**Kick-off: drive wheel for the 48 V vehicle range**

Our guided vehicles and delivery robots need a self-contained powered wheel. Each vehicle carries two and steers by their speeds. Today the builder has to fit motor, drive electronics and brake separately. We want one unit that bolts under the chassis and takes 48 V and commands.

**Performance, per wheel**
- Wheel diameter 165 mm, load 300 kg, on concrete with joints and door sills.
- 500 W. Wheel torque 20 N m continuous and 60 N m peak (727 N at the floor). Speed 115 m/min.
- On a stop command, 300 kg stops from full speed within 1 m.
- With the power off, it holds its load on an 8 % ramp.
- It starts without a search movement.

**Fit**
- The chassis underside is 148 mm above the floor and is cut away over the wheel.
- Four M6 screws come down through it, 128 mm apart across the axle and 16 mm apart along it. The nearer pair is 53 mm from the middle of the tread.
- At most 200 mm along the axle, without cables.
- Apart from the wheel, nothing hangs lower than 25 mm above the floor.
- At most 11 kg, so that one technician can lift it into place.

**Environment and service**
- IP54, 0 to 40 °C, still air, continuous duty.
- A worn tyre is changed with the unit on the vehicle and without losing lubricant.

**Business**
- 500 units a year.
- Works cost at most €1,100, with at most €25,000 of tooling for the whole unit.

Processes and suppliers are open. Please come back with a layout, the load cases and a verdict on each line above.

---

**What the wheel has to survive**

300 kg is 2,943 N, acting at the middle of the tread. I double it for floor joints and sills. The nearer chassis screws are 53 mm away, so the supports bend under 2,943 × 0.053 = 156 N m, or 312 N m doubled. At 115 m/min (1.92 m/s) the wheel turns at 222 rpm.

**Gears, because a direct motor grows too big**

A closed servo motor without a fan sustains about 12 kPa of shear in its air gap. A direct motor with a 100 mm gap would need 2 × 20 / (π × 0.1² × 12,000) = 0.106 m of active length for 20 N m. That is over half the permitted length, before windings, brake and electronics. Teeth and yoke around that gap make it about 150 mm across, so beside the wheel it would hang 82.5 − 75 = 7.5 mm above the floor.

A 9:1 reduction brings the motor to 2,000 rpm and 2.4 N m: 2.4 × 9 × 0.93 = 20 N m. The gears go inside the wheel and the motor sits beside it. A 130 mm motor frame would hang 82.5 − 65 = 17.5 mm above the floor, which is too low. A 107 mm frame leaves 29 mm.

**The ring turns and the carrier stands still**

One planetary stage gives 108 / 12 = 9. If the ring were fixed and the wheel ran around it, the wheel bearing would have to go over the ring. A 95 × 120 × 13 bearing leaves 3.5 mm of rim inside the 127 mm tread bore, so the tyre's own hub would have to hold the bearing, and each tyre change would open the gear space.

So the carrier is bolted to the frame and the ring drives the wheel. Two 80 × 100 × 10 bearings stand on either side of the teeth, 9.5 and 16.5 mm from the tread's middle. The inner takes 2,943 × 16.5 / 26 = 1.87 kN and the outer 1.08 kN, against a 15 kN rating.

The module is 0.8. The ring's tooth roots lie at 87.8 mm, so the broach passes through the bearing seats. At module 1 they would lie near 110 mm and cut into those seats. At peak, each sun mesh carries 7.2 / (3 × 0.0048) = 500 N. I estimate about 1,050 MPa on the flanks, so sun and planets are case-hardened 16MnCr5. The ring is 42CrMo4, hardened at the teeth.

**A motor that fills its frame**

The frameless motor has a 96 mm stator, a 64 mm bore and a 35 mm stack. Its rated shear is 2 × 2.4 / (π × 0.064² × 0.035) = 10.7 kPa. The rotor is recessed over the front bearing's boss, which saves length.

The stator is shrunk into the aluminium housing with 0.16 mm of grip. At 85 °C the aluminium outgrows the steel by 96 × 65 × 0.000012 = 0.075 mm, and tolerances can take 0.057 mm, so about 0.03 mm remains. The stack stands 7.5 mm out of the housing and centres it in the motor flange.

I estimate 57 W of loss and 1.3 W/K from case to air and chassis: 40 + 57 / 1.3 = 84 °C. This needs a heat run of the whole unit, since part of the gears' 500 × 0.07 = 35 W can reach the case too.

**Holding and stopping are separate jobs**

The ramp asks for 235 N × 0.0825 m = 19 N m. A bought 3 N m spring-applied brake on the motor shaft gives 3 × 9 = 27 N m at the wheel. A brake on the wheel itself would need nine times the torque for the same hold.

The motor does the stopping: 727 / 300 = 2.42 m/s², so 1.92² / (2 × 2.42) = 0.76 m. Some of that energy goes through a third power core to a resistor on the vehicle.

A magnet on the shaft's tail faces an absolute angle sensor on the drive board, so the motor starts without searching.

**Carrying the load to the chassis**

The carrier is screwed to a 16.5 mm plate of 6061. An L-shaped bracket on each side takes the load up to the chassis. If the chassis bears only at the nearer screws, each arm bends under 78 N m. Its 16 × 15.5 mm section, less the 6 mm hole, sees 78,000 / 400 = 195 MPa, or 390 MPa doubled. 6061 aluminium and S355 steel would yield, so the brackets are quenched and tempered 42CrMo4, which yields at about 650 MPa or more. Fatigue at the threaded hole must be calculated before release.

Two M8 screws and two dowels join each bracket to the plate. The static load is 1.1 kN a screw.

**Made without casting dies**

The aluminium housing parts could be die-cast, but at 500 a year their dies would consume the tooling budget. The motor housing has a constant outline, so it is sawn from a 6063 extrusion and bored. Its 53 mm length needs only 27 m of profile a year. Mounting plate, flange, rear plate, cap and cable block are milled from 6061, with the bores that must agree cut in one set-up.

Hub, hub cover, ring, carrier, its cover and the shaft are turned, because their accuracy lies in concentric seats. The ring is then broached, and sun and planets are hobbed. Brackets are laser-cut from plate and machined.

The tread is 90 Shore A polyurethane rubber, pressed and cured onto the steel hub. Four grooves key it sideways. Bearings, seals, motor, brake, pins, screws and signs are bought.

**Electronics under the fins**

A 90 mm FR4 board lies between rear plate and cap. The six transistors that drive the motor are cooled on both faces, through soft pads against a rib of the cap and a rib of the rear plate. Motor and brake leads pass through two slots in the rear plate, with rubber grommets.

Gate drivers and brake need 0.25 A at 24 V. Taken from the vehicle, that would be a second supply, so a 1 A converter on the board makes it from the 48 V. It runs through the signal cable to the vehicle's safety relay and back, and the relay only switches it.

Two 5 mm cables, one for power and one for signals, leave through a block on the cap. Printed PA12 jaws take the pull, and a rubber seal behind them closes the outlet. No cable crosses a turning joint.

**Keeping grease in and water out**

A 90 × 110 × 7 lip seal with a dust lip closes the wheel's inner side. A 15 × 30 × 7 seal keeps grease from the motor. The O-rings have 1.5 mm cord in 1.15 mm grooves, a squeeze of 23 %.

**Building it, and changing a tyre**

1. Carrier and plate are joined. Ring, planets, bearings and carrier cover follow. A shim chosen by depth gauge sets the end play.
2. The motor is built separately: shaft with rotor, brake hub and rear bearing into the flange, then the wound housing, then the rear plate with the brake. Board, plugs, cap and cable block close it.
3. The motor slides onto two guide dowels standing 30 mm out of the plate. The sun meets the planets only in the last 16 mm.
4. Grease, hub cover, wheel, brackets and two hot-surface signs finish the unit.

For a new tyre, eight M5 screws release the hub. The hub cover stays in the ring by its O-ring and keeps the grease in.

**Check against the brief**

- 165 mm wheel: met. 48 V supply: met, since the drive board makes the 24 V for gate drivers and brake itself. 500 W and 115 m/min: the motor is rated for both, to be tested.
- 300 kg: met at rest, with 195 MPa in the arms against 650 and 1.87 kN on the inner bearing against 15. The doubled load puts about 2.3 kN on each M8 joint, close to its friction limit, with the dowels as backup. To be tested, as are side forces in curves, which tip the wheel on bearings only 26 mm apart.
- 20 N m continuous: to be tested in the heat run. 60 N m peak: to be tested.
- Stop within 1 m: 0.76 m calculated on the level, to be tested. Missed down an 8 % ramp, where 727 − 235 = 492 N would need 1.12 m and 1.2 s, but the safety relay cuts the motor after 1 s; the vehicle's control must hold it below 1.6 m/s there.
- 8 % ramp: met, 27 N m against 19.
- Start without searching: met. There is no sensor on the wheel itself, so gear play goes unseen.
- Chassis height and screw pattern: met, 82.5 + 65.5 = 148 mm, 128 × 16 mm, and 53 mm to the tread's middle. If the chassis bears only at the nearer screws, the farther ones see 78 / 0.016 = 4.9 kN each, or 9.8 kN doubled. That uses up an M6 8.8 screw's preload of about 10 kN. The vehicle should therefore back the arms right up to the plate, which is still to be agreed with its designers.
- Length: met, 178.5 mm of 200. Floor clearance: met on a new tyre, 29 mm against 25; wear and flattening together may take 4 mm before the tyre is due.
- Mass: met, 9.0 kg planned. My parts estimate runs about half a kilogram higher, still under 11 kg.
- IP54 and 0 to 40 °C: to be tested.
- Tyre change: met.
- Cost and tooling: not costed; quotes must be set against €1,100 and €25,000 before release. The extruded housing, milled covers and standard bearings serve both.

At about 84 °C the case is too hot to touch at full duty, so a hot-surface sign is stuck on each side of the motor housing, and the manual has the unit cool down before anyone works on it. A guard would hold in the heat that the case has to shed to still air.

Trade-offs I accept: the brake is for holding, not for repeated stops. Only 1 mm separates the wheel from the plate, so grit can rub there. This one stays open: unless a run in grit shows the gap to be enough, the plate needs a relief facing the wheel. The cable jaws bite just 0.2 mm into the sheaths, and their grip needs a pull test.

design.py (build123d, millimetres) builds the pieces and their assembly, and ends with product, the parts list, where each made piece names the folder of its shop programs. Its other words: bodies: what moves as one, the first standing still; joins: how the copies of a body hold; joints: a tree, each at 0 in the pose drawn; couples: gears, screws, belts and cables; cables: drawn only; order: each copy with the way it comes from, and how far; show: about six seconds of the product at work; stands: false if it is held, hung or bolted down; mounted: what a wall, door or bench holds; part_of: the larger machine; carries: the load of its use; yearly: how many are made in a year; spec: the ratings, loads, sizes and flows of such a product; drives: what moves each axis; tools: tool points with their payload. Part 1 of 3:

FILE: design.py
"""Integrated servo drive wheel: 165 mm, 48 V, 500 W, 9:1, for guided vehicles of 300 kg a wheel."""

import math

from build123d import *


# The pieces on the axle are built about it: their Z runs from the wheel to the cap, their Y points up.
# A size named _Z is a station along the axle, counted from the joint between mounting plate and motor flange.
LEAD_IN = 0.5  # chamfer on pilots, seats and shaft ends
PILOT_PLAY = 0.03  # comes off each spigot, H7/g6
CLEARANCE = {2: 2.4, 3: 3.4, 4: 4.5, 5: 5.5, 6: 6.6, 8: 9}
PITCH = {2: 0.4, 3: 0.5, 4: 0.7, 5: 0.8, 6: 1, 8: 1.25}
SINK = 2.24  # head of an ISO 10642 screw over its thread
CORD, GROOVE_W, GROOVE_H = 1.5, 2.1, 1.15  # O-rings, squeezed 23 %
DOWEL_D, DOWEL_L, DOWEL_PLAY = 6, 16, 0.05  # pressed into one piece, sliding in the other
UNDERCUT_W, UNDERCUT_H = 1.5, 0.25  # run-out for the grinding wheel at a shoulder
SPARE = 1  # a blind dowel hole is this much deeper than its pin
PIN_GRIP = 0.02  # the hole that keeps a pin is reamed this much under

# Wheel
WHEEL_D, TREAD_W, TREAD_BORE = 165, 50, 127
CROWN, SHOULDER_R = 2.5, 1.5
AXLE_H = WHEEL_D / 2
WHEEL_IN_Z = -17.5
WHEEL_OUT_Z = WHEEL_IN_Z - TREAD_W
RING_D, HUB_PLAY = 120, 0.08  # the hub's pilot, H7/f7
RING_OUT_Z, HUB_WEB, HUB_EYE = -68, 4.5, 96
HUB_OUT_Z = RING_OUT_Z - HUB_WEB
HUB_SCREW, HUB_SCREW_L, HUB_SCREW_PCD, HUB_TAP = 5, 12, 110, 10
RIM_GROOVES, RIM_GROOVE_PITCH, RIM_GROOVE_W, RIM_GROOVE_H = 4, 11, 4, 0.8  # key the tread to the rim
COVER_ROOM_D, COVER_ROOM_Z, COVER_DISH_D, COVER_DISH = 88, RING_OUT_Z + 0.5, 72, 1.5
COVER_FLOAT = 0.2  # lets the hub seat on the ring gear, not on the cover
PRY_W, PRY_H = 2.5, 2  # with the wheel off, two blades lever the cover out by this groove

# Planetary stage with a fixed carrier, 108 / 12 = 9:1
MODULE, PRESSURE_ANGLE, SHIFT, BACKLASH = 0.8, 20, 0.4, 0.05  # the backlash comes off each gear, and leaves room for the quench
SUN_TEETH, PLANET_TEETH = 12, 48
RING_TEETH = SUN_TEETH + 2 * PLANET_TEETH
SUN_TIP, SUN_ENTRY = 11.7, 1.5  # turned down to leave a land of 0.4 module on the teeth; a cone leads them into the planets
PLANET_TIP = MODULE * (PLANET_TEETH + 2 - 2 * SHIFT)
RING_TIP, RING_ROOT = 84.5, 87.8
PLANET_R = MODULE * (SUN_TEETH + PLANET_TEETH) / 2
FACE_W, WASHER_T, WASHER_D, PLANET_FLOAT = 14, 1, 24, 0.2
PIN_D, PIN_L, PIN_DEPTH, PIN_PLAY = 10, 35, 10, 0.05  # pressed into the carrier, free in its cover
NEEDLE_OD, NEEDLE_L, NEEDLE_GRIP = 14, 12, 0.015  # HK1012 in an N6 bore
PLANET_BORE = NEEDLE_OD - NEEDLE_GRIP

# Wheel bearings 61816 and lip seal
WHEEL_BEARING_BORE, WHEEL_BEARING_OD, WHEEL_BEARING_W = 80, 100, 10
WHEEL_BEARING_GRIP = 0.025  # N6: the outer rings turn under the load
RING_SEAT_D = WHEEL_BEARING_OD - WHEEL_BEARING_GRIP
WHEEL_SEAL_BORE, WHEEL_SEAL_OD, WHEEL_SEAL_W = 90, 110, 7
SEAL_SEAT_Z = WHEEL_IN_Z - WHEEL_SEAL_W
RING_SHOULDER_D, CARRIER_SHOULDER_D, SEAL_CONE_L = 94, 85.5, 4  # DIN 3760: the lips ride up a cone of 30 degrees onto their land
SHOULDER_Z = -28
LAND_Z = SHOULDER_Z + SEAL_CONE_L
CHEEK_Z = SHOULDER_Z - WHEEL_BEARING_W
TEETH_IN_Z = CHEEK_Z - WASHER_T
TEETH_OUT_Z = TEETH_IN_Z - FACE_W
OUTER_BEARING_Z = TEETH_OUT_Z - WASHER_T
OUTER_FACE_Z = OUTER_BEARING_Z - WHEEL_BEARING_W
SUN_Z = TEETH_OUT_Z - SUN_ENTRY - LEAD_IN

# Carrier and its cover
CARRIER_PILOT_D, CARRIER_PILOT_Z, PILOT_UNDERCUT_W, SOCKET_D, SOCKET_Z, CARRIER_BORE = 52, -6, 2, 44, -15, 20
POST_Z = OUTER_BEARING_Z - PLANET_FLOAT
POST_OD, POST_ID, POST_CORNER, WINDOW_R = 79.5, 50, 1.5, 21
REGISTER_D, REGISTER_L = 73, 2.5  # lips on the posts centre the cover, and with it the outer bearing
REGISTER_Z = POST_Z - REGISTER_L
CARRIER_SCREW, CARRIER_SCREW_L, CARRIER_PCD, POST_PCD, CARRIER_TAP = 6, 16, 68, 64, 14
CARRIER_HEAD_D, CARRIER_HEAD_DEPTH = 11, 6.5
SHIM_T, LIP_D, LIP_T = 0.2, 86, 2  # the shim takes out the wheel's end play; it is chosen with a depth gauge before the cover goes on
LIP_Z = OUTER_FACE_Z - SHIM_T

# Mounting plate and brackets
PLATE_W, PLATE_T, PLATE_CORNER = 112, 16.5, 13.5
MOTOR_PILOT_D, MOTOR_PILOT_L, RECESS_L = 95, 3, 3.5  # servo flange spigot
GUIDE_D, GUIDE_L, GUIDE_DEPTH, GUIDE_PLAY, GUIDE_MOUTH = 5, 40, 10, 0.05, 7.5  # two dowels lead the motor 13 mm before its sun meets the planets
BRACKET_W, BRACKET_LOW, BRACKET_TOP, ARM_T, ARM_L, BRACKET_CORNER = 16, -40, 65.5, 15.5, 35, 1.5
BRACKET_ROOT_R = 3.2
BRACKET_SCREW, BRACKET_SCREW_L, BRACKET_SCREW_GAP, BRACKET_HEAD_D, BRACKET_HEAD_DEPTH = 8, 20, 58, 13.5, 10.5
BRACKET_TAP, BRACKET_DOWEL_GAP = 18.5, 24
CHASSIS_SCREW, CHASSIS_HOLES = 6, (10.5, 26.5)

# Motor, outside
FRAME, FLANGE_CORNER, EAR_Z, FLANGE_Z, HOUSING_Z, REAR_Z = 107, 12, 10.5, 14.5, 67.5, 72
LUG_SIDE, BARREL, LUG_R, VALLEY_R = 35, 40, 5.5, 1.5  # the recess along each corner
FLANGE_SCREW, FLANGE_SCREW_L, FLANGE_PCD = 6, 25, 118
TIE_SCREW, TIE_SCREW_L, TIE_OUT, TIE_SIDE, TIE_TAP = 5, 16, 48, 29, 14
NOTCH_W, NOTCH_Z = 12, 6.5
SIDE_GROOVES, TOP_GROOVE, FLUTE_W, FLUTE_H = (12.5, 17.5, 22.5), 22, 2, 2
SIGN_SIDE, SIGN_T, SIGN_CORNER = 25, 0.2, 1.5  # the hot-surface sign fits between the side grooves
CLOCK_D, FRONT_CLOCK_L, FRONT_CLOCK_Z, FRONT_CLOCK_AT = 4, 16, 6.5, (TIE_OUT, TIE_SIDE)  # the dowel that clocks the motor's front
FRONT_CLOCK_PLAY = 0.2  # in the housing, which swells round the stator
REAR_CLOCK_D, REAR_CLOCK_L, REAR_CLOCK_Z, REAR_CLOCK_AT = 3, 10, 61.5, (15, 50.5)  # the dowel that clocks its rear
REAR_CLOCK_PLAY = 0.1  # in the rear plate, since the housing's rear end draws in as its front swells

# Motor, inside
STATOR_D, STACK_L, STACK_Z, STATOR_BORE, AIR_GAP, SLOTS, POLES = 96, 35, 7, 64, 0.5, 12, 10
YOKE_D, TOOTH_W, SHOE_T, SLOT_MOUTH, COIL_T, COIL_BOARD_D, COIL_BOARD_T = 86, 9, 2, 2.5, 4.2, 85, 1.2
ROTOR_BORE, ROTOR_GRIP, TILE_T, TILE_ANGLE = 25, 0.04, 2.5, 30
ROTOR_SEAT_Z, ROTOR_RECESS_D = 17, 48.5  # ahead of its seat the rotor reaches over the front bearing's boss
STATOR_GRIP = 0.16  # shrink fit in an H7 bore; it keeps its grip when the housing runs hot
STATOR_SEAT_D = STATOR_D - STATOR_GRIP
STACK_END_Z = STACK_Z + STACK_L
STATOR_PILOT_D, STATOR_PILOT_Z = STATOR_D + PILOT_PLAY, STACK_Z - 1  # the stack stands out of the housing, and centres it in this bore of the flange
HOUSING_BORE, SPIGOT_L, SPIGOT_WALL, FACE_SEAL_D, FLANGE_SEAL_D = 87, 2, 2, 97, 101
NOSE_Z, NOSE_PLAY, NOSE_GROOVE_Z = -14, 0.1, -12
WELL_D, WELL_Z, FRONT_BOSS_D = 88, 1.5, 47
SHAFT_SEAL_BORE, SHAFT_SEAL_OD, SHAFT_SEAL_W, SHAFT_SEAL_Z = 15, 30, 7, -6.5
SEAL_STOP_D, SEAL_STOP_T, RELIEF_D = 27, 1, 34
FRONT_BORE, FRONT_OD, FRONT_W, FRONT_Z = 17, 40, 12, -3  # bearing 6203
BORE_CLIP_D, BORE_CLIP_T, BORE_CLIP_SLOT = 42.5, 1.75, 1.85  # DIN 472
SHAFT_CLIP_D, SHAFT_CLIP_T, SHAFT_CLIP_SLOT = 16.2, 1, 1.1  # DIN 471
REAR_BORE, REAR_OD, REAR_W, REAR_BEARING_Z = 15, 32, 9, 58.5  # bearing 6002
JOURNAL_GRIP = 0.01  # m5
WAVE_H, WAVE_FREE, REAR_BOSS_D, REAR_BOSS_Z, REAR_EYE = 1.6, 3, 38, 58, 19
NECK_D, NECK_Z, TAPER_L, STEP_Z, COLLAR_D, STOP_D, STOP_Z, TAIL_Z = 8.2, -28, 4, -6, 22, 30, 13, 69
KEY_W, KEY_L, KEY_DEPTH, KEY_Z, KEY_GRIP = 5, 12, 3, 51, 0.03  # DIN 6885 A in a P9 keyway

# Holding brake
BRAKE_D, BRAKE_L, BRAKE_PLATE_T, BRAKE_DISC_T, BRAKE_ARMATURE_T, BRAKE_GAP = 71, 19, 2, 3, 3, 0.15
BRAKE_BORE, BRAKE_HUB_D, BRAKE_DISC_D, BRAKE_POST_D, BRAKE_POST_PCD, BRAKE_HUB_Z = 17, 26, 57, 5, 64, 44
BRAKE_SCREW, BRAKE_SCREW_L, BRAKE_PCD, BRAKE_TAP = 4, 10, 61, 7
SPLINE_TEETH, SPLINE_ROOT, SPLINE_TIP, SPLINE_W, SPLINE_L, SPLINE_PLAY = 12, 33, 36, 4, 7, 0.1  # the disc floats on it, and passes over the rear bearing
BRAKE_Z = HOUSING_Z - BRAKE_L

# Encoder
MAGNET_D, MAGNET_T, MAGNET_GLUE, MAGNET_GAP = 6, 2.5, 0.05, 1.4
HOLDER_D, HOLDER_FLATS, HOLDER_FLAT_L, HOLDER_THREAD, HOLDER_STUD_L, HOLDER_TAP = 12, 10, 4, 5, 9, 12
HOLDER_PILOT_D, HOLDER_PILOT_L, HOLDER_RELIEF_D, HOLDER_RELIEF_L = 6, 2, 3.9, 1.5
CHIP = (4.4, 5, 1.1)  # TSSOP-14

# Cap
CAP_D, FIN_ROOT_Z, FIN_Z, CAP_Z = 99, 91, 93, 93.5
FIN_D, FIN_PITCH, FIN_GAP, FIN_GAPS = 97, 7.8, 4, 12
BOSS_R, BOSS_ANGLE, BOSS_W, BOSS_L, BOSS_RELIEF = 53, 31.5, 12, 16, 3
BOSS_FILLET = 3.2
CAP_SCREW, CAP_SCREW_L, CAP_TAP = 4, 35, 11.5
CAP_BORE, CAP_FLOOR_Z, COLLAR_L, COLLAR_WALL, COLLAR_PLAY = 93, 89.4, 4, 3, 0.1
COLLAR_Z = REAR_Z + COLLAR_L
RIB_L, RIB_W, ISLAND_R, STUD_D, STUD_Z = 54, 7, 2, 6, 86.5
PRY_NOTCH_D, PRY_NOTCH_H, PRY_NOTCH_R, PRY_NOTCH_SIDE = 6, 1.5, 54, 6.5  # under two opposite bosses, to lever the cap off its O-ring
WINDOW_W, WINDOW_L, WINDOW_CORNER, WINDOW_Y = 12.4, 10, 1.5, -18.5  # the cables' cores pass here

# Cable block and cables
BLOCK_W, BLOCK_L, BLOCK_Y, BLOCK_CORNER, BLOCK_Z, CROWN_Z = 24, 24, -14, 0.8, 103, 106
CROWN_BAR, CROWN_BAR_Y, CROWN_SPINE, CROWN_SLOPE = 9, -13, 13, 4
BLOCK_SCREW, BLOCK_SCREW_L, BLOCK_SCREW_X, BLOCK_SCREW_YS, BLOCK_TAP = 2, 14, 9.7, (-22, -5.5), 5.5
CABLE_D, CABLE_X = 5, 3
GASKET_T, GASKET_SQUEEZE, BLOCK_WALL, BLOCK_ROOM, ROOM_CORNER = 1, 0.2, 1.5, 8.4, 1
GASKET_W, GASKET_EARS, GASKET_EAR_W = WINDOW_W + 2 * BLOCK_WALL, 21, 6  # it lies in a pocket of the cap, and the block seats on the cap all round it
JAW_W, JAW_L, JAW_NOSE_W, JAW_PLAY = 15, 5, 13, 0.2
JAW_RIB_H, JAW_RIB_W, JAW_RIB_PITCH, JAW_MOUTH = 0.2, 1, 2.4, 0.4  # the ribs go half way into the power cable's sheath
SEAL_T, SEAL_SQUEEZE, SEAL_HOLE, SHEATH_END = 4, 1, 4.5, 2.5  # the sheaths run on past the seal
MOUTH_Y = BLOCK_Y + BLOCK_L / 2
SEAL_Y = MOUTH_Y - BLOCK_WALL - JAW_L
GASKET_Z = FIN_Z + GASKET_SQUEEZE - GASKET_T
CABLE_Z = FIN_Z + BLOCK_ROOM / 2

# Drive board
BOARD_D, BOARD_T, SEAT_D, SEAT_R, SEAT_BLEND = 90, 1.6, 7, 39.5, 3.2
BOARD_SCREW, BOARD_SCREW_L, BOARD_HOLE, BOARD_TAP = 3, 6, 3.2, 7
FET, FET_Y, FET_PAIR, BRIDGE_PITCH = (5, 6, 0.75), 14, 8.4, 18  # cooled on both faces
PAD_T, PAD_SQUEEZE = 1, 0.25  # one pad lies between transistors and cap, one between board and rear plate
BOARD_Z = COLLAR_Z + PAD_T - PAD_SQUEEZE
BOARD_TOP_Z = BOARD_Z + BOARD_T
RIB_Z = BOARD_TOP_Z + FET[2] + PAD_T - PAD_SQUEEZE
MAGNET_FACE_Z = BOARD_Z - CHIP[2] - MAGNET_GAP
CAN_D, CAN_H, CAN_BASE, CAN_BASE_H = 10, 10.2, 10.3, 2  # the link capacitors
CANS = [(-35.5, 9.5), (35.5, 9.5), (37, -3.7), (25.7, -5), (31.5, -17.7), (19.5, -17.7), (17, -32.5)]
LEAD_R, LEAD_SLOT_W, LEAD_SLOT_L, GROMMET_WALL, GROMMET_GRIP, GROMMET_SLIT = 38, 6, 18, 1, 0.2, 0.5
BAYS, BAY_CORNER = ((90, 17, 34), (270, 10, 36)), 1.5  # for the motor's and the brake's leads: angle, width, radius of the floor
SHELL, PLUG_GRIP, PLUG_DEPTH = 0.6, 0.03, 8  # wall of a socket, how tight its plug sits, and how deep at most
# Connectors, all lying on the board: width, thickness, length of the socket, length that the plug stands out
POWER_PLUG, PHASE_PLUG = (20, 8.4, 18, 7), (16, 5.4, 7.5, 2.5)
SIGNAL_PLUG, BRAKE_PLUG, SENSOR_PLUG = (18.4, 4.2, 4.4, 3), (5.9, 4.2, 4.4, 3), (7.1, 4.2, 4.4, 3)
# Their places: the middle of the socket's back, and the way that its mouth looks
POWER_PLACE, PHASE_PLACE = ((-39.5, -9), 0), ((0, 21), 90)
SIGNAL_PLACE, BRAKE_PLACE, SENSOR_PLACE = ((0, -33), 90), ((-15, -37.5), 0), ((17.5, 36.5), 180)
POWER_PITCH, POWER_HOLE, POWER_PIN_X, CUP_D, CUP_L = 6, 2.7, -36, 4, 4  # the cups take the cores, under shrink sleeves
POLE_PITCH, POLE_HOLE, PHASE_PIN_Y, FINE_PITCH = 5, 1.8, 23, 1.25
CORE_D, DUMP_D, BUNDLE_D, PHASE_D, THIN_D = 2.1, 1.2, 1.9, 2.2, 1


def polar(radius, count, start=0):
    turns = [math.radians(start + 360 * k / count) for k in range(count)]
    return [(radius * math.cos(a), radius * math.sin(a)) for a in turns]


HUB_SCREWS = polar(HUB_SCREW_PCD / 2, 8)
PLANETS = polar(PLANET_R, 3, 90)
POST_SCREWS = polar(POST_PCD / 2, 3, 30)
CARRIER_SCREWS = polar(CARRIER_PCD / 2, 6)
CARRIER_DOWELS = polar(CARRIER_PCD / 2, 3, 30)[:2]
FLANGE_SCREWS = polar(FLANGE_PCD / 2, 4, 45)
TIE_SCREWS = [(TIE_OUT, -TIE_SIDE), (TIE_SIDE, TIE_OUT), (-TIE_OUT, TIE_SIDE), (-TIE_SIDE, -TIE_OUT)]
CAP_SCREWS = polar(BOSS_R, 4, BOSS_ANGLE)
BRAKE_SCREWS = polar(BRAKE_PCD / 2, 3, 60)
BOARD_SCREWS = polar(SEAT_R, 4, 45)
GUIDES = [(-TIE_SIDE, TIE_OUT), (TIE_SIDE, -TIE_OUT)]
BLOCK_SCREWS = [(side * BLOCK_SCREW_X, y) for y in BLOCK_SCREW_YS for side in (-1, 1)]
BRACKET_SCREWS = [(-PLATE_T / 2, side * BRACKET_SCREW_GAP / 2) for side in (-1, 1)]
BRACKET_DOWELS = [(-PLATE_T / 2, side * BRACKET_DOWEL_GAP / 2) for side in (-1, 1)]
FETS = [(k * BRIDGE_PITCH + side * FET_PAIR / 2, FET_Y) for k in (-1, 0, 1) for side in (-1, 1)]
POWER_PINS = [(POWER_PIN_X, POWER_PLACE[0][1] + k * POWER_PITCH) for k in (1, 0, -1)]  # minus, plus, braking resistor
PHASE_PINS = [(k * POLE_PITCH, PHASE_PIN_Y) for k in (-1, 0, 1)]
CENTRE = [(0, 0)]

# Turned outlines: corners as (diameter, station) or (diameter, station, chamfer), each from the wheel's side to the cap's
HUB_OUTSIDE = [(TREAD_BORE, HUB_OUT_Z, LEAD_IN), (TREAD_BORE, WHEEL_IN_Z)]
HUB_INSIDE = [(HUB_EYE, HUB_OUT_Z, LEAD_IN), (HUB_EYE, RING_OUT_Z), (RING_D, RING_OUT_Z), (RING_D, WHEEL_IN_Z, LEAD_IN)]
RIM_GROOVE_ZS = [WHEEL_IN_Z - (TREAD_W + RIM_GROOVE_W) / 2 + RIM_GROOVE_PITCH * (k - (RIM_GROOVES - 1) / 2) for k in range(RIM_GROOVES)]
RING_OUTSIDE = [(RING_D - HUB_PLAY, RING_OUT_Z, 0.8), (RING_D - HUB_PLAY, WHEEL_IN_Z, LEAD_IN)]
RING_INSIDE = [
    (RING_SEAT_D, RING_OUT_Z, LEAD_IN), (RING_SEAT_D, OUTER_BEARING_Z), (RING_SHOULDER_D, OUTER_BEARING_Z), (RING_SHOULDER_D, TEETH_OUT_Z),
    (RING_TIP, TEETH_OUT_Z), (RING_TIP, TEETH_IN_Z),
    (RING_SHOULDER_D, TEETH_IN_Z), (RING_SHOULDER_D, CHEEK_Z), (RING_SEAT_D, CHEEK_Z), (RING_SEAT_D, SEAL_SEAT_Z, LEAD_IN),
    (WHEEL_SEAL_OD, SEAL_SEAT_Z), (WHEEL_SEAL_OD, WHEEL_IN_Z, 0.8)]
COVER_D = WHEEL_BEARING_OD - COLLAR_PLAY
COVER_STEP_Z = RING_OUT_Z + COVER_FLOAT
COVER_GROOVE_Z = (COVER_STEP_Z + OUTER_FACE_Z) / 2
COVER_RIM_D = HUB_EYE - 0.4
HUB_COVER_OUTSIDE = [(COVER_RIM_D, HUB_OUT_Z, LEAD_IN), (COVER_RIM_D, COVER_STEP_Z), (COVER_D, COVER_STEP_Z), (COVER_D, OUTER_FACE_Z, 0.3)]
JOURNAL_D = WHEEL_BEARING_BORE - PILOT_PLAY
CARRIER_OUTSIDE = [
    (POST_OD, REGISTER_Z, LEAD_IN), (POST_OD, CHEEK_Z - 1), (JOURNAL_D, CHEEK_Z), (JOURNAL_D, SHOULDER_Z), (CARRIER_SHOULDER_D, SHOULDER_Z), (WHEEL_SEAL_BORE, LAND_Z),
    (WHEEL_SEAL_BORE, -PLATE_T, 0.3), (CARRIER_PILOT_D - PILOT_PLAY, -PLATE_T), (CARRIER_PILOT_D - PILOT_PLAY, CARRIER_PILOT_Z, LEAD_IN)]
CARRIER_INSIDE = [
    (REGISTER_D, REGISTER_Z, 0.3), (REGISTER_D, POST_Z), (CARRIER_BORE, POST_Z),
    (CARRIER_BORE, SOCKET_Z, LEAD_IN), (SOCKET_D, SOCKET_Z), (SOCKET_D, CARRIER_PILOT_Z, 1)]
CARRIER_COVER_OUTSIDE = [
    (LIP_D, LIP_Z - LIP_T, LEAD_IN), (LIP_D, LIP_Z), (JOURNAL_D, LIP_Z), (JOURNAL_D, REGISTER_Z - 0.2, 0.3),
    (REGISTER_D - PILOT_PLAY, REGISTER_Z - 0.2), (REGISTER_D - PILOT_PLAY, POST_Z, LEAD_IN)]
CARRIER_COVER_INSIDE = [(CARRIER_BORE, LIP_Z - LIP_T, LEAD_IN), (CARRIER_BORE, POST_Z, LEAD_IN)]
PLANET_OUTSIDE = [(PLANET_TIP, 0, 0.3), (PLANET_TIP, FACE_W, 0.3)]
PLANET_INSIDE = [(PLANET_BORE, 0, LEAD_IN), (PLANET_BORE, FACE_W, LEAD_IN)]
SHAFT_OUTSIDE = [
    (SUN_TIP, SUN_Z, SUN_ENTRY), (SUN_TIP, CHEEK_Z), (NECK_D, CHEEK_Z), (NECK_D, NECK_Z),  # the hob runs out over the neck
    (SHAFT_SEAL_BORE - 2, NECK_Z + TAPER_L), (SHAFT_SEAL_BORE, NECK_Z + TAPER_L + 3), (SHAFT_SEAL_BORE, STEP_Z),
    (FRONT_BORE + JOURNAL_GRIP, STEP_Z, LEAD_IN), (FRONT_BORE + JOURNAL_GRIP, FRONT_Z + FRONT_W),
    (COLLAR_D, FRONT_Z + FRONT_W, 0.3), (COLLAR_D, STOP_Z), (STOP_D, STOP_Z, LEAD_IN), (STOP_D, ROTOR_SEAT_Z, 0.3),
    (ROTOR_BORE + ROTOR_GRIP, ROTOR_SEAT_Z), (ROTOR_BORE + ROTOR_GRIP, BRAKE_HUB_Z, LEAD_IN),
    (BRAKE_BORE - PILOT_PLAY, BRAKE_HUB_Z), (BRAKE_BORE - PILOT_PLAY, REAR_BEARING_Z, 0.3),
    (REAR_BORE + JOURNAL_GRIP, REAR_BEARING_Z), (REAR_BORE + JOURNAL_GRIP, TAIL_Z, LEAD_IN)]
# Run-outs at ground shoulders: (diameter of the seat, from, to)
RING_UNDERCUTS = [(WHEEL_BEARING_OD, OUTER_BEARING_Z - UNDERCUT_W, OUTER_BEARING_Z), (WHEEL_BEARING_OD, CHEEK_Z, CHEEK_Z + UNDERCUT_W)]
CARRIER_UNDERCUTS = [(WHEEL_BEARING_BORE, SHOULDER_Z - UNDERCUT_W, SHOULDER_Z), (CARRIER_PILOT_D, -PLATE_T, -PLATE_T + PILOT_UNDERCUT_W)]
SHAFT_UNDERCUTS = [(FRONT_BORE, FRONT_Z + FRONT_W - UNDERCUT_W, FRONT_Z + FRONT_W), (ROTOR_BORE, ROTOR_SEAT_Z, ROTOR_SEAT_Z + UNDERCUT_W), (REAR_BORE, REAR_BEARING_Z, REAR_BEARING_Z + UNDERCUT_W)]
HOLDER_OUTSIDE = [
    (HOLDER_THREAD, TAIL_Z - HOLDER_STUD_L, 0.6), (HOLDER_THREAD, TAIL_Z - HOLDER_PILOT_L),
    (HOLDER_PILOT_D - PILOT_PLAY, TAIL_Z - HOLDER_PILOT_L), (HOLDER_PILOT_D - PILOT_PLAY, TAIL_Z), (HOLDER_D, TAIL_Z), (HOLDER_D, MAGNET_FACE_Z, 0.3)]


def outline(outside, inside=None):
    """The corners (diameter, station) round a turned section, with its chamfers worked in; without inside it is solid."""
    corners = [*outside, *(inside or [(0, outside[0][1]), (0, outside[-1][1])])[::-1]]
    points = []
    for before, (d, z, *size), after in zip(corners[-1:] + corners, corners, corners[1:] + corners[:1]):
        for other in (before, after) if size else ():
            part = size[0] / math.hypot((other[0] - d) / 2, other[1] - z)
            points.append((d + (other[0] - d) * part, z + (other[1] - z) * part))
        if not size:
            points.append((d, z))
    return points


def section(outside, inside=None):
    with BuildSketch(Plane.XZ) as half:
        with BuildLine():
            Polyline(*[(d / 2, z) for d, z in outline(outside, inside)], close=True)
        make_face()
    return half.sketch


def rounds(places, d, z0, z1, mode=Mode.ADD):
    with Locations(*[(x, y, (z0 + z1) / 2) for x, y in places]):
        Cylinder(d / 2, abs(z1 - z0), mode=mode)


def holes(places, d, z0, z1):
    rounds(places, d, z0, z1, Mode.SUBTRACT)


def countersinks(places, d, z, way):
    """For ISO 10642 screws whose heads lie flush in the face at z; way is the side that the face looks to."""
    depth = (SINK - 1) * d / 2
    with Locations(*[Location((x, y, z - way * depth / 2), (90 - 90 * way, 0, 0)) for x, y in places]):
        Cone(d / 2, SINK * d / 2, depth, mode=Mode.SUBTRACT)


def rims(part, *circles):
    """The round edges about the axle, each given as (diameter, station)."""
    return [e for e in part.edges().filter_by(GeomType.CIRCLE) if any(abs(2 * e.radius - d) < 0.005 and (e.arc_center - Vector(0, 0, z)).length < 0.005 for d, z in circles)]


def ring_section(inner, outer, z0, z1):
    return section([(outer, z0), (outer, z1)], [(inner, z0), (inner, z1)])


def tooth_corners(teeth, shift, root, tip, backlash):
    """For each involute tooth, the first on +X: the foot, start, middle and end of one flank, then the other flank's back down."""
    angle = math.radians(PRESSURE_ANGLE)
    base = MODULE * teeth * math.cos(angle)
    involute = lambda a: math.tan(a) - a
    half = lambda d: (math.pi / 2 + 2 * shift * math.tan(angle) - backlash / MODULE) / teeth + involute(angle) - involute(math.acos(min(base / d, 1)))
    start = max(base, root + MODULE / 4)
    flank = [(root, half(start)), *((d, half(d)) for d in (start, (2 * start + tip) / 3, tip))]
    sides = [(d, -a) for d, a in flank] + flank[::-1]
    return [[(d / 2 * math.cos(2 * math.pi * k / teeth + a), d / 2 * math.sin(2 * math.pi * k / teeth + a)) for d, a in sides] for k in range(teeth)]


def gear_sketch(teeth, shift, root, tip, backlash):
    corners = tooth_corners(teeth, shift, root, tip, backlash)
    edges = []
    for p, following in zip(corners, corners[1:] + corners[:1]):
        edges += [Edge.make_line(p[0], p[1]), Edge.make_three_point_arc(*p[1:4]), Edge.make_line(p[3], p[4])]
        edges += [Edge.make_three_point_arc(*p[4:7]), Edge.make_line(p[6], p[7]), Edge.make_line(p[7], following[0])]
    return Face(Wire(edges))


def tooth_gaps(teeth, shift, tip):
    """What the hob takes from a blank."""
    with BuildSketch() as gaps:
        Circle(tip / 2 + 1)
        add(gear_sketch(teeth, shift, MODULE * (teeth + 2 * shift - 2.5), tip + 0.1, BACKLASH), mode=Mode.SUBTRACT)
    return gaps.sketch


RING_GAPS = (RING_TEETH, -SHIFT, RING_TIP - 0.5, RING_ROOT, -BACKLASH)  # the broach


def motor_outline():
    """The motor's square, with a recess along each corner for the flange screws."""
    with BuildSketch() as square:
        Rectangle(FRAME, FRAME)
        with PolarLocations(0, 4):
            Polygon((LUG_SIDE, FRAME), (LUG_SIDE, BARREL), (BARREL, LUG_SIDE), (FRAME, LUG_SIDE), (FRAME, FRAME), align=None, mode=Mode.SUBTRACT)
        fillet([v for v in square.vertices() if max(abs(v.X), abs(v.Y)) < BARREL + 1], VALLEY_R)
        fillet([v for v in square.vertices() if max(abs(v.X), abs(v.Y)) > FRAME / 2 - 1], LUG_R)
    return square.sketch


def cut_square(width, height, corner):
    with BuildSketch() as square:
        Rectangle(width, height)
        chamfer(square.vertices(), corner)
    return square.sketch


def patch(width, length, corner, y):
    with BuildSketch() as shape:
        with Locations((0, y)):
            RectangleRounded(width, length, corner)
    return shape.sketch


def lifted(sketch, z):
    return sketch.moved(Location((0, 0, z)))


def rim_grooves(mode):
    for z in RIM_GROOVE_ZS:
        revolve(ring_section(TREAD_BORE - 2 * RIM_GROOVE_H, TREAD_BORE, z, z + RIM_GROOVE_W), Axis.Z, mode=mode)


def make_tread():
    side = WHEEL_D / 2 - CROWN
    with BuildPart() as tread:
        with BuildSketch(Plane.XZ) as half:
            with BuildLine():
                Polyline((side, WHEEL_IN_Z), (TREAD_BORE / 2, WHEEL_IN_Z), (TREAD_BORE / 2, WHEEL_OUT_Z), (side, WHEEL_OUT_Z))
                ThreePointArc((side, WHEEL_OUT_Z), (WHEEL_D / 2, WHEEL_IN_Z - TREAD_W / 2), (side, WHEEL_IN_Z))
            make_face()
            fillet(half.vertices().group_by(Axis.X)[-1], SHOULDER_R)
        revolve(axis=Axis.Z)
        rim_grooves(Mode.ADD)
    return tread.part


def make_hub():
    with BuildPart() as hub:
        revolve(section(HUB_OUTSIDE, HUB_INSIDE), Axis.Z)
        rim_grooves(Mode.SUBTRACT)
        holes(HUB_SCREWS, CLEARANCE[HUB_SCREW], HUB_OUT_Z, RING_OUT_Z)
        countersinks(HUB_SCREWS, HUB_SCREW, HUB_OUT_Z, -1)
    return hub.part


def make_hub_cover():
    # Caught between the hub and the outer wheel bearing; its O-ring keeps it in while the wheel is changed
    with BuildPart() as cover:
        revolve(section(HUB_COVER_OUTSIDE), Axis.Z)
        holes(CENTRE, COVER_ROOM_D, COVER_ROOM_Z, OUTER_FACE_Z)
        with Locations((0, 0, HUB_OUT_Z + COVER_DISH / 2)):
            Cone(COVER_DISH_D / 2, COVER_DISH_D / 2 - COVER_DISH, COVER_DISH, mode=Mode.SUBTRACT)
        revolve(ring_section(WHEEL_BEARING_OD - 2 * GROOVE_H, WHEEL_BEARING_OD, COVER_GROOVE_Z - GROOVE_W / 2, COVER_GROOVE_Z + GROOVE_W / 2), Axis.Z, mode=Mode.SUBTRACT)
        revolve(ring_section(COVER_RIM_D - 2 * PRY_H, HUB_EYE, COVER_STEP_Z - PRY_W, COVER_STEP_Z), Axis.Z, mode=Mode.SUBTRACT)
    return cover.part


def make_ring_gear():
    with BuildPart() as ring:
        revolve(section(RING_OUTSIDE, RING_INSIDE), Axis.Z)
        for d, z0, z1 in RING_UNDERCUTS:
            holes(CENTRE, d + 2 * UNDERCUT_H, z0, z1)
        holes(HUB_SCREWS, HUB_SCREW, RING_OUT_Z, RING_OUT_Z + HUB_TAP)
        extrude(lifted(gear_sketch(*RING_GAPS), TEETH_OUT_Z), FACE_W, dir=(0, 0, 1), mode=Mode.SUBTRACT)
    return ring.part


def make_planet():
    with BuildPart() as planet:
        revolve(section(PLANET_OUTSIDE, PLANET_INSIDE), Axis.Z)
        extrude(tooth_gaps(PLANET_TEETH, -SHIFT, PLANET_TIP), FACE_W, dir=(0, 0, 1), mode=Mode.SUBTRACT)
    return planet.part


def carrier_posts():
    with BuildSketch() as posts:
        Circle(POST_OD / 2 + 1)
        Circle(POST_ID / 2, mode=Mode.SUBTRACT)
        with Locations(*PLANETS):
            Circle(WINDOW_R, mode=Mode.SUBTRACT)
        fillet(posts.vertices(), POST_CORNER)
    return posts.sketch


def make_carrier():
    with BuildSketch() as windows:
        Circle(WHEEL_SEAL_BORE / 2)
        add(carrier_posts(), mode=Mode.SUBTRACT)
    with BuildPart() as carrier:
        revolve(section(CARRIER_OUTSIDE, CARRIER_INSIDE), Axis.Z)
        for d, z0, z1 in CARRIER_UNDERCUTS:
            revolve(ring_section(d - 2 * UNDERCUT_H, d + 1, z0, z1), Axis.Z, mode=Mode.SUBTRACT)
        extrude(lifted(windows.sketch, REGISTER_Z), CHEEK_Z - REGISTER_Z, mode=Mode.SUBTRACT)
        holes(PLANETS, PIN_D - 1.5 * PIN_GRIP, CHEEK_Z, CHEEK_Z + PIN_DEPTH + SPARE)
        holes(POST_SCREWS, CARRIER_SCREW, POST_Z, POST_Z + CARRIER_TAP)
        holes(CARRIER_SCREWS, CARRIER_SCREW, -PLATE_T, -PLATE_T - CARRIER_TAP + 1)
        holes(CARRIER_DOWELS, DOWEL_D - PIN_GRIP, -PLATE_T, -PLATE_T - DOWEL_L / 2 - SPARE)
    return carrier.part


def make_carrier_cover():
    face = LIP_Z - LIP_T
    with BuildPart() as cover:
        revolve(section(CARRIER_COVER_OUTSIDE, CARRIER_COVER_INSIDE), Axis.Z)
        holes(PLANETS, PIN_D + PIN_PLAY, face, POST_Z)
        holes(POST_SCREWS, CLEARANCE[CARRIER_SCREW], face, POST_Z)
        holes(POST_SCREWS, CARRIER_HEAD_D, face, face + CARRIER_HEAD_DEPTH)
    return cover.part


def make_mounting_plate():
    with BuildPart() as plate:
        extrude(cut_square(PLATE_W, FRAME, PLATE_CORNER), -PLATE_T)
        holes(CENTRE, CARRIER_PILOT_D, -PLATE_T, 0)
        holes(CENTRE, MOTOR_PILOT_D, -RECESS_L, 0)
        chamfer(rims(plate, (MOTOR_PILOT_D, 0), (CARRIER_PILOT_D, -PLATE_T)), LEAD_IN)
        holes(CARRIER_SCREWS, CLEARANCE[CARRIER_SCREW], -PLATE_T, 0)
        holes(CARRIER_SCREWS, CARRIER_HEAD_D, -RECESS_L - CARRIER_HEAD_DEPTH, 0)
        holes(CARRIER_DOWELS, DOWEL_D + DOWEL_PLAY, -PLATE_T, 0)
        holes(FLANGE_SCREWS, FLANGE_SCREW, -PLATE_T, 0)
        holes(GUIDES, GUIDE_D - PIN_GRIP, -GUIDE_DEPTH - SPARE, 0)
        for places, d, depth in ((BRACKET_SCREWS, BRACKET_SCREW, BRACKET_TAP), (BRACKET_DOWELS, DOWEL_D - PIN_GRIP, DOWEL_L / 2 + SPARE)):
            with Locations(*[(side * (PLATE_W - depth) / 2, y, z) for z, y in places for side in (-1, 1)]):
                Cylinder(d / 2, depth, rotation=(0, 90, 0), mode=Mode.SUBTRACT)
    return plate.part


def bracket_outline():
    under = BRACKET_TOP - ARM_T
    with BuildSketch() as ell:
        Polygon((-PLATE_T, BRACKET_LOW), (0, BRACKET_LOW), (0, under), (ARM_L, under), (ARM_L, BRACKET_TOP), (-PLATE_T, BRACKET_TOP), align=None)
        root = ell.vertices().sort_by_distance((0, under, 0))
        chamfer(root[1:], BRACKET_CORNER)
        fillet(ell.vertices().sort_by_distance((0, under, 0))[0], BRACKET_ROOT_R)
    return ell.sketch


def make_left_bracket():
    # X runs along the axle, Y up, Z away from the mounting plate
    with BuildPart() as bracket:
        extrude(bracket_outline(), BRACKET_W)
        holes(BRACKET_SCREWS, CLEARANCE[BRACKET_SCREW], 0, BRACKET_W)
        holes(BRACKET_SCREWS, BRACKET_HEAD_D, BRACKET_W - BRACKET_HEAD_DEPTH, BRACKET_W)
        holes(BRACKET_DOWELS, DOWEL_D + DOWEL_PLAY, 0, DOWEL_L / 2 + SPARE)
        with Locations(*[(x, BRACKET_TOP - ARM_T / 2, BRACKET_W / 2) for x in CHASSIS_HOLES]):
            Cylinder(CHASSIS_SCREW / 2, ARM_T, rotation=(90, 0, 0), mode=Mode.SUBTRACT)
    return bracket.part


def make_right_bracket():
    left = make_left_bracket()
    with BuildPart() as bracket:
        add(left)
        mirror(about=Plane.XY, mode=Mode.REPLACE)
    return bracket.part


def flange_notches():
    with BuildSketch() as notches:
        with PolarLocations(0, 4):
            with Locations((TIE_OUT + NOTCH_W, -TIE_SIDE)):
                SlotCenterToCenter(2 * NOTCH_W, NOTCH_W)
    return notches.sketch


def make_motor_flange():
    pilot, nose = MOTOR_PILOT_D - PILOT_PLAY, SOCKET_D - NOSE_PLAY
    clip_z = FRONT_Z + FRONT_W
    with BuildPart() as flange:
        extrude(cut_square(FRAME, FRAME, FLANGE_CORNER), EAR_Z)
        extrude(lifted(motor_outline(), EAR_Z), FLANGE_Z - EAR_Z)
        rounds(CENTRE, pilot, -MOTOR_PILOT_L, 0)
        rounds(CENTRE, nose, NOSE_Z, 0)
        revolve(ring_section(FRONT_BOSS_D, STATOR_PILOT_D, STATOR_PILOT_Z, FLANGE_Z), Axis.Z, mode=Mode.SUBTRACT)
        revolve(ring_section(FRONT_BOSS_D, WELL_D, WELL_Z, STATOR_PILOT_Z), Axis.Z, mode=Mode.SUBTRACT)  # room for the end windings
        holes(CENTRE, SEAL_STOP_D, NOSE_Z, FLANGE_Z)
        holes(CENTRE, SHAFT_SEAL_OD, NOSE_Z, SHAFT_SEAL_Z)
        holes(CENTRE, RELIEF_D, SHAFT_SEAL_Z + SEAL_STOP_T, FLANGE_Z)
        holes(CENTRE, FRONT_OD, FRONT_Z, FLANGE_Z)
        holes(CENTRE, BORE_CLIP_D, clip_z, clip_z + BORE_CLIP_SLOT)
        chamfer(rims(flange, (pilot, -MOTOR_PILOT_L), (nose, NOSE_Z), (SHAFT_SEAL_OD, NOSE_Z), (FRONT_OD, FLANGE_Z), (STATOR_PILOT_D, FLANGE_Z)), LEAD_IN)
        revolve(ring_section(SOCKET_D - 2 * GROOVE_H, SOCKET_D, NOSE_GROOVE_Z, NOSE_GROOVE_Z + GROOVE_W), Axis.Z, mode=Mode.SUBTRACT)
        revolve(ring_section(FLANGE_SEAL_D - GROOVE_W, FLANGE_SEAL_D + GROOVE_W, FLANGE_Z - GROOVE_H, FLANGE_Z), Axis.Z, mode=Mode.SUBTRACT)
        extrude(flange_notches(), NOTCH_Z, mode=Mode.SUBTRACT)
        holes(TIE_SCREWS, CLEARANCE[TIE_SCREW], 0, FLANGE_Z)
        holes(FLANGE_SCREWS, CLEARANCE[FLANGE_SCREW], 0, EAR_Z)
        holes([FRONT_CLOCK_AT], CLOCK_D - PIN_GRIP, 0, FLANGE_Z)
        holes(GUIDES, GUIDE_D + GUIDE_PLAY, 0, FLANGE_Z)
        funnel = (GUIDE_MOUTH - GUIDE_D) / 2
        with Locations(*[(x, y, funnel / 2) for x, y in GUIDES]):
            Cone(GUIDE_MOUTH / 2, GUIDE_D / 2, funnel, mode=Mode.SUBTRACT)
    return flange.part


def housing_outline():
    with BuildSketch() as profile:
        add(motor_outline())
        with Locations(*[(side * FRAME / 2, up * y) for y in SIDE_GROOVES for side in (-1, 1) for up in (-1, 1)]):
            RectangleRounded(2 * FLUTE_H, FLUTE_W, 0.5, mode=Mode.SUBTRACT)
        with GridLocations(2 * TOP_GROOVE, FRAME, 2, 2):
            RectangleRounded(FLUTE_W + 0.4, 2 * FLUTE_H, 0.5, mode=Mode.SUBTRACT)
    return profile.sketch


def make_motor_housing():
    with BuildPart() as housing:
        extrude(lifted(housing_outline(), FLANGE_Z), HOUSING_Z - FLANGE_Z)
        holes(CENTRE, HOUSING_BORE, FLANGE_Z, HOUSING_Z)
        holes(CENTRE, STATOR_SEAT_D, FLANGE_Z, STACK_END_Z)
        chamfer(rims(housing, (STATOR_SEAT_D, FLANGE_Z), (HOUSING_BORE, HOUSING_Z)), LEAD_IN)
        holes(TIE_SCREWS, TIE_SCREW, FLANGE_Z, FLANGE_Z + TIE_TAP)
        holes(TIE_SCREWS, TIE_SCREW, HOUSING_Z - TIE_TAP, HOUSING_Z)
        holes(CAP_SCREWS, CAP_SCREW, HOUSING_Z - CAP_TAP, HOUSING_Z)
        holes([FRONT_CLOCK_AT], CLOCK_D + FRONT_CLOCK_PLAY, FLANGE_Z, FRONT_CLOCK_Z + FRONT_CLOCK_L + SPARE)
        holes(GUIDES, CLEARANCE[GUIDE_D], FLANGE_Z, GUIDE_L - GUIDE_DEPTH + SPARE)
        holes([REAR_CLOCK_AT], REAR_CLOCK_D - PIN_GRIP, REAR_CLOCK_Z - SPARE, HOUSING_Z)
    return housing.part


def lead_slots():
    with BuildSketch() as slots:
        with PolarLocations(LEAD_R, 2, 90):
            SlotOverall(LEAD_SLOT_L, LEAD_SLOT_W, rotation=90)
    return slots.sketch


def rib_outline():
    """The strip along the transistors where cap and rear plate take their heat."""
    return patch(RIB_L, RIB_W, ISLAND_R, FET_Y)


def board_well():
    """The room under the board: inside the collar, round the board's four seats and the rib."""
    radius = CAP_BORE / 2 - COLLAR_WALL
    with BuildSketch() as well:
        Circle(radius)
        with PolarLocations(SEAT_R + SEAT_D / 2, 4, 45):
            SlotCenterToCenter(SEAT_D, SEAT_D, mode=Mode.SUBTRACT)
        fillet([v for v in well.vertices() if abs(math.hypot(v.X, v.Y) - radius) < 0.01 and abs(v.Y) > 1], SEAT_BLEND)
        add(rib_outline(), mode=Mode.SUBTRACT)
    return well.sketch

def make_rear_plate():
    spigot, boss, collar = HOUSING_BORE - PILOT_PLAY, REAR_BOSS_D - PILOT_PLAY, CAP_BORE - COLLAR_PLAY
    groove = REAR_Z + COLLAR_L / 2 - GROOVE_W / 2
    with BuildPart() as plate:
        extrude(lifted(motor_outline(), HOUSING_Z), REAR_Z - HOUSING_Z)
        revolve(ring_section(HOUSING_BORE - 2 * SPIGOT_WALL, spigot, HOUSING_Z - SPIGOT_L, HOUSING_Z), Axis.Z)
        rounds(CENTRE, collar, REAR_Z, COLLAR_Z)
        extrude(lifted(board_well(), REAR_Z), COLLAR_L, mode=Mode.SUBTRACT)
        rounds(BOARD_SCREWS, SEAT_D, COLLAR_Z, BOARD_Z)
        rounds(CENTRE, boss, REAR_BOSS_Z, HOUSING_Z)
        holes(CENTRE, REAR_OD, REAR_BOSS_Z, REAR_BEARING_Z + REAR_W + WAVE_H)
        holes(CENTRE, REAR_EYE, REAR_BOSS_Z, REAR_Z)
        chamfer(rims(plate, (spigot, HOUSING_Z - SPIGOT_L), (boss, REAR_BOSS_Z), (REAR_OD, REAR_BOSS_Z), (collar, COLLAR_Z)), LEAD_IN)
        revolve(ring_section(CAP_BORE - 2 * GROOVE_H, CAP_BORE, groove, groove + GROOVE_W), Axis.Z, mode=Mode.SUBTRACT)
        revolve(ring_section(FACE_SEAL_D - GROOVE_W, FACE_SEAL_D + GROOVE_W, HOUSING_Z, HOUSING_Z + GROOVE_H), Axis.Z, mode=Mode.SUBTRACT)
        extrude(lifted(lead_slots(), HOUSING_Z), REAR_Z - HOUSING_Z, mode=Mode.SUBTRACT)
        holes(TIE_SCREWS, CLEARANCE[TIE_SCREW], HOUSING_Z, REAR_Z)
        holes(CAP_SCREWS + BRAKE_SCREWS, CLEARANCE[CAP_SCREW], HOUSING_Z, REAR_Z)
        countersinks(BRAKE_SCREWS, BRAKE_SCREW, REAR_Z, 1)
        holes(BOARD_SCREWS, BOARD_SCREW, BOARD_Z - BOARD_TAP, BOARD_Z)
        holes([REAR_CLOCK_AT], REAR_CLOCK_D + REAR_CLOCK_PLAY, HOUSING_Z, REAR_Z)
    return plate.part


def cap_bosses(more=0):
    with BuildSketch() as bosses:
        with PolarLocations(BOSS_R + BOSS_W / 2 - BOSS_L / 2, 4, BOSS_ANGLE):
            SlotOverall(BOSS_L + 2 * more, BOSS_W + 2 * more)
    return bosses.sketch


def cap_outline():
    with BuildSketch() as round_:
        Circle(CAP_D / 2)
        add(cap_bosses())
        fillet([v for v in round_.vertices() if abs(math.hypot(v.X, v.Y) - CAP_D / 2) < 0.01 and abs(v.Y) > 1], BOSS_FILLET)
    return round_.sketch


def fin_gap_lines():
    """The middle line of each gap between fins; they stop short of the cable block's seat."""
    lines = []
    for x in (FIN_PITCH * (k - (FIN_GAPS - 1) / 2) for k in range(FIN_GAPS)):
        end = math.sqrt((CAP_D / 2) ** 2 - x * x)
        if abs(x) < BLOCK_W / 2:
            lines += [((x, -end), (x, BLOCK_Y - (BLOCK_L + FIN_GAP) / 2)), ((x, BLOCK_Y + (BLOCK_L + FIN_GAP) / 2), (x, end))]
        else:
            lines.append(((x, -end), (x, end)))
    return lines


def fin_gaps():
    with BuildSketch() as gaps:
        Circle(FIN_D / 2 + FIN_GAP)
        Circle(FIN_D / 2, mode=Mode.SUBTRACT)
        for (x, y0), (_, y1) in fin_gap_lines():
            with Locations((x, (y0 + y1) / 2)):
                SlotCenterToCenter(y1 - y0, FIN_GAP, rotation=90)
        add(cap_bosses(BOSS_RELIEF))
        add(cap_bosses(), mode=Mode.SUBTRACT)
    return gaps.sketch


def pry_notches():
    with BuildSketch() as notches:
        for turn, side in ((90, -1), (270, 1)):
            with Locations(Rotation(0, 0, BOSS_ANGLE + turn)):
                with Locations((PRY_NOTCH_R, side * PRY_NOTCH_SIDE)):
                    Circle(PRY_NOTCH_D / 2)
    return notches.sketch


def cable_window():
    return patch(WINDOW_W, WINDOW_L, WINDOW_CORNER, WINDOW_Y)


def gasket_outline():
    """Round the window, and on under the cable seal."""
    back = WINDOW_Y - WINDOW_L / 2 - BLOCK_WALL
    with BuildSketch() as shape:
        add(patch(GASKET_W, SEAL_Y - back, WINDOW_CORNER, (SEAL_Y + back) / 2))
        with Locations((0, SEAL_Y - GASKET_EAR_W / 2)):
            SlotOverall(GASKET_EARS, GASKET_EAR_W)
    return shape.sketch


def make_cap():
    with BuildPart() as cap:
        extrude(lifted(cap_outline(), REAR_Z), FIN_Z - REAR_Z)
        extrude(lifted(cap_bosses(), FIN_Z), CAP_Z - FIN_Z)
        extrude(lifted(fin_gaps(), FIN_ROOT_Z), FIN_Z - FIN_ROOT_Z, mode=Mode.SUBTRACT)
        holes(CENTRE, CAP_BORE, REAR_Z, CAP_FLOOR_Z)
        chamfer(rims(cap, (CAP_BORE, REAR_Z)), LEAD_IN)
        extrude(lifted(rib_outline(), RIB_Z), CAP_FLOOR_Z - RIB_Z)
        rounds(BLOCK_SCREWS, STUD_D, STUD_Z, CAP_FLOOR_Z)  # keep the block's threads blind
        extrude(lifted(gasket_outline(), GASKET_Z), FIN_Z - GASKET_Z, mode=Mode.SUBTRACT)
        extrude(lifted(cable_window(), CAP_FLOOR_Z), GASKET_Z - CAP_FLOOR_Z, mode=Mode.SUBTRACT)
        extrude(lifted(pry_notches(), REAR_Z), PRY_NOTCH_H, mode=Mode.SUBTRACT)
        holes(CAP_SCREWS, CLEARANCE[CAP_SCREW], REAR_Z, CAP_Z)
        countersinks(CAP_SCREWS, CAP_SCREW, CAP_Z, 1)
        holes(BLOCK_SCREWS, BLOCK_SCREW, FIN_Z - BLOCK_TAP, FIN_Z)
    return cap.part


def block_crown():
    with BuildSketch() as cross:
        with Locations((0, CROWN_BAR_Y)):
            Rectangle(BLOCK_W, CROWN_BAR)
        with Locations((0, BLOCK_Y)):
            Rectangle(CROWN_SPINE, BLOCK_L)
        fillet([v for v in cross.vertices() if abs(v.X) < BLOCK_W / 2 - 1 and abs(v.Y - CROWN_BAR_Y) < CROWN_BAR / 2 + 1], WINDOW_CORNER)
    return cross.sketch


def block_room():
    """From the mouth inward: a notch for the jaws' noses, a pocket with shoulders at both ends for jaws and seal, and room for the cores to turn."""
    back = WINDOW_Y - WINDOW_L / 2
    with BuildSketch() as room:
        with Locations((0, MOUTH_Y)):
            Rectangle(JAW_NOSE_W, 4 * BLOCK_WALL)
        add(patch(JAW_W, JAW_L + SEAL_T, ROOM_CORNER, SEAL_Y + (JAW_L - SEAL_T) / 2))
        add(patch(WINDOW_W, SEAL_Y - back, WINDOW_CORNER, (SEAL_Y + back) / 2))
    return room.sketch


def make_cable_block():
    with BuildPart() as block:
        extrude(lifted(patch(BLOCK_W, BLOCK_L, BLOCK_CORNER, BLOCK_Y), FIN_Z), BLOCK_Z - FIN_Z)
        extrude(lifted(block_crown(), BLOCK_Z), CROWN_Z - BLOCK_Z)
        with BuildSketch(Plane.YZ):
            for way in (-1, 1):
                end = BLOCK_Y + way * BLOCK_L / 2
                Polygon(*[(end, BLOCK_Z), (end, CROWN_Z), (end - way * CROWN_SLOPE, CROWN_Z)][::way], align=None)
        extrude(amount=BLOCK_W / 2, both=True, mode=Mode.SUBTRACT)
        extrude(lifted(block_room(), FIN_Z), BLOCK_ROOM, mode=Mode.SUBTRACT)
        holes(BLOCK_SCREWS, CLEARANCE[BLOCK_SCREW], FIN_Z, BLOCK_Z)
    return block.part


def make_cable_clamp():
    # One of two equal jaws, which the block's front screws draw shut: the ribs bite into both sheaths and take their pull,
    # and the flared noses keep them off the metal. Y = 0 is the face toward the seal, Z = 0 the face toward the other jaw
    r, length = CABLE_D / 2, JAW_L + BLOCK_WALL
    ribs = [JAW_L / 2 + side * JAW_RIB_PITCH / 2 for side in (-1, 1)]
    teeth = [corner for y in ribs for corner in ((r, y - JAW_RIB_W / 2), (r - JAW_RIB_H, y - JAW_RIB_W / 4), (r - JAW_RIB_H, y + JAW_RIB_W / 4), (r, y + JAW_RIB_W / 2))]
    with BuildPart() as jaw:
        with BuildSketch():
            add(patch(JAW_W - JAW_PLAY, JAW_L, ROOM_CORNER, JAW_L / 2))
            with Locations((0, length / 2)):
                Rectangle(JAW_NOSE_W - JAW_PLAY, length)
        extrude(amount=BLOCK_ROOM / 2)
        for x in (-CABLE_X, CABLE_X):
            with BuildSketch(Plane.XY.shift_origin((x, 0, 0))):
                with BuildLine():
                    Polyline((0, 0), (r, 0), *teeth, (r, JAW_L), (r + JAW_MOUTH, length), (0, length), close=True)
                make_face()
            revolve(axis=Axis((x, 0, 0), (0, 1, 0)), mode=Mode.SUBTRACT)
    return jaw.part


def make_block_gasket():
    with BuildPart() as gasket:
        with BuildSketch():
            add(gasket_outline())
            add(cable_window(), mode=Mode.SUBTRACT)
        extrude(amount=GASKET_T)
    return gasket.part


def make_cable_seal():
    # Squeezed between gasket and block, and held between the jaws and the block's shoulders
    with BuildPart() as seal:
        with BuildSketch():
            RectangleRounded(JAW_W, BLOCK_ROOM + SEAL_SQUEEZE, 0.5)
            with GridLocations(2 * CABLE_X, 0, 2, 1):
                Circle(SEAL_HOLE / 2, mode=Mode.SUBTRACT)
        extrude(amount=SEAL_T)
    return seal.part


def make_lead_grommet():
    # Keeps the leads off the rear plate. It is slit, and goes round them once their plugs have passed the bare slot; Z = 0 is under its collar
    with BuildPart() as grommet:
        for more, height in ((GROMMET_GRIP, HOUSING_Z - REAR_Z), (2 * GROMMET_WALL, GROMMET_WALL)):
            with BuildSketch():
                SlotOverall(LEAD_SLOT_L + more, LEAD_SLOT_W + more, rotation=90)
                SlotOverall(LEAD_SLOT_L - 2 * GROMMET_WALL, LEAD_SLOT_W - 2 * GROMMET_WALL, rotation=90, mode=Mode.SUBTRACT)
                with Locations((LEAD_SLOT_W / 2, POLE_PITCH / 2)):
                    Rectangle(LEAD_SLOT_W, GROMMET_SLIT, mode=Mode.SUBTRACT)
            extrude(amount=height)
    return grommet.part


def make_thermal_pad():
    with BuildPart() as pad:
        extrude(patch(RIB_L, RIB_W, ISLAND_R, 0), PAD_T)
    return pad.part


def make_motor_shaft():
    with BuildPart() as shaft:
        revolve(section(SHAFT_OUTSIDE), Axis.Z)
        extrude(lifted(tooth_gaps(SUN_TEETH, SHIFT, SUN_TIP), SUN_Z), CHEEK_Z - SUN_Z, dir=(0, 0, 1), mode=Mode.SUBTRACT)
        revolve(ring_section(SHAFT_CLIP_D, COLLAR_D, FRONT_Z - SHAFT_CLIP_SLOT, FRONT_Z), Axis.Z, mode=Mode.SUBTRACT)
        for d, z0, z1 in SHAFT_UNDERCUTS:
            revolve(ring_section(d - 2 * UNDERCUT_H, d + 1, z0, z1), Axis.Z, mode=Mode.SUBTRACT)
        with BuildSketch(Plane.XZ.offset(KEY_DEPTH - BRAKE_BORE / 2)):
            with Locations((0, KEY_Z)):
                SlotOverall(KEY_L, KEY_W - KEY_GRIP, rotation=90)
        extrude(amount=-KEY_DEPTH, mode=Mode.SUBTRACT)
        holes(CENTRE, HOLDER_THREAD, TAIL_Z - HOLDER_TAP, TAIL_Z)
        holes(CENTRE, HOLDER_PILOT_D, TAIL_Z - HOLDER_PILOT_L - LEAD_IN, TAIL_Z)
        chamfer(rims(shaft, (HOLDER_PILOT_D, TAIL_Z)), LEAD_IN)
    return shaft.part


def make_magnet_holder():
    pilot = TAIL_Z - HOLDER_PILOT_L
    with BuildPart() as holder:
        revolve(section(HOLDER_OUTSIDE), Axis.Z)
        revolve(ring_section(HOLDER_RELIEF_D, HOLDER_D, pilot - HOLDER_RELIEF_L, pilot), Axis.Z, mode=Mode.SUBTRACT)
        holes(CENTRE, MAGNET_D + MAGNET_GLUE, MAGNET_FACE_Z - MAGNET_T, MAGNET_FACE_Z)
        with Locations(*[(0, side * HOLDER_FLATS, MAGNET_FACE_Z) for side in (-1, 1)]):
            Box(HOLDER_D, HOLDER_FLATS, 2 * HOLDER_FLAT_L, mode=Mode.SUBTRACT)
    return holder.part


def board_outline():
    with BuildSketch() as disc:
        Circle(BOARD_D / 2)
        for angle, width, floor in BAYS:
            with PolarLocations(BOARD_D / 2, 1, angle):
                RectangleRounded(BOARD_D - 2 * floor, width, BAY_CORNER, mode=Mode.SUBTRACT)
    return disc.sketch


def make_drive_board():
    with BuildPart() as board:
        extrude(board_outline(), BOARD_T)
        holes(BOARD_SCREWS, BOARD_HOLE, 0, BOARD_T)
        holes(POWER_PINS, POWER_HOLE, 0, BOARD_T)
        holes(PHASE_PINS, POLE_HOLE, 0, BOARD_T)
    return board.part


# Bought: the frameless motor


def make_stator_core():
    with BuildPart() as core:
        with BuildSketch():
            Circle(STATOR_BORE / 2 + SHOE_T)
            with PolarLocations(STATOR_BORE / 2, SLOTS, 180 / SLOTS):
                Rectangle(4 * SHOE_T, SLOT_MOUTH, mode=Mode.SUBTRACT)
            Circle(STATOR_BORE / 2, mode=Mode.SUBTRACT)
            with PolarLocations((STATOR_BORE + YOKE_D) / 4 + 1, SLOTS):
                Rectangle((YOKE_D - STATOR_BORE) / 2, TOOTH_W)
        extrude(amount=STACK_L)
        revolve(ring_section(YOKE_D, STATOR_D, 0, STACK_L), Axis.Z)
    return core.part
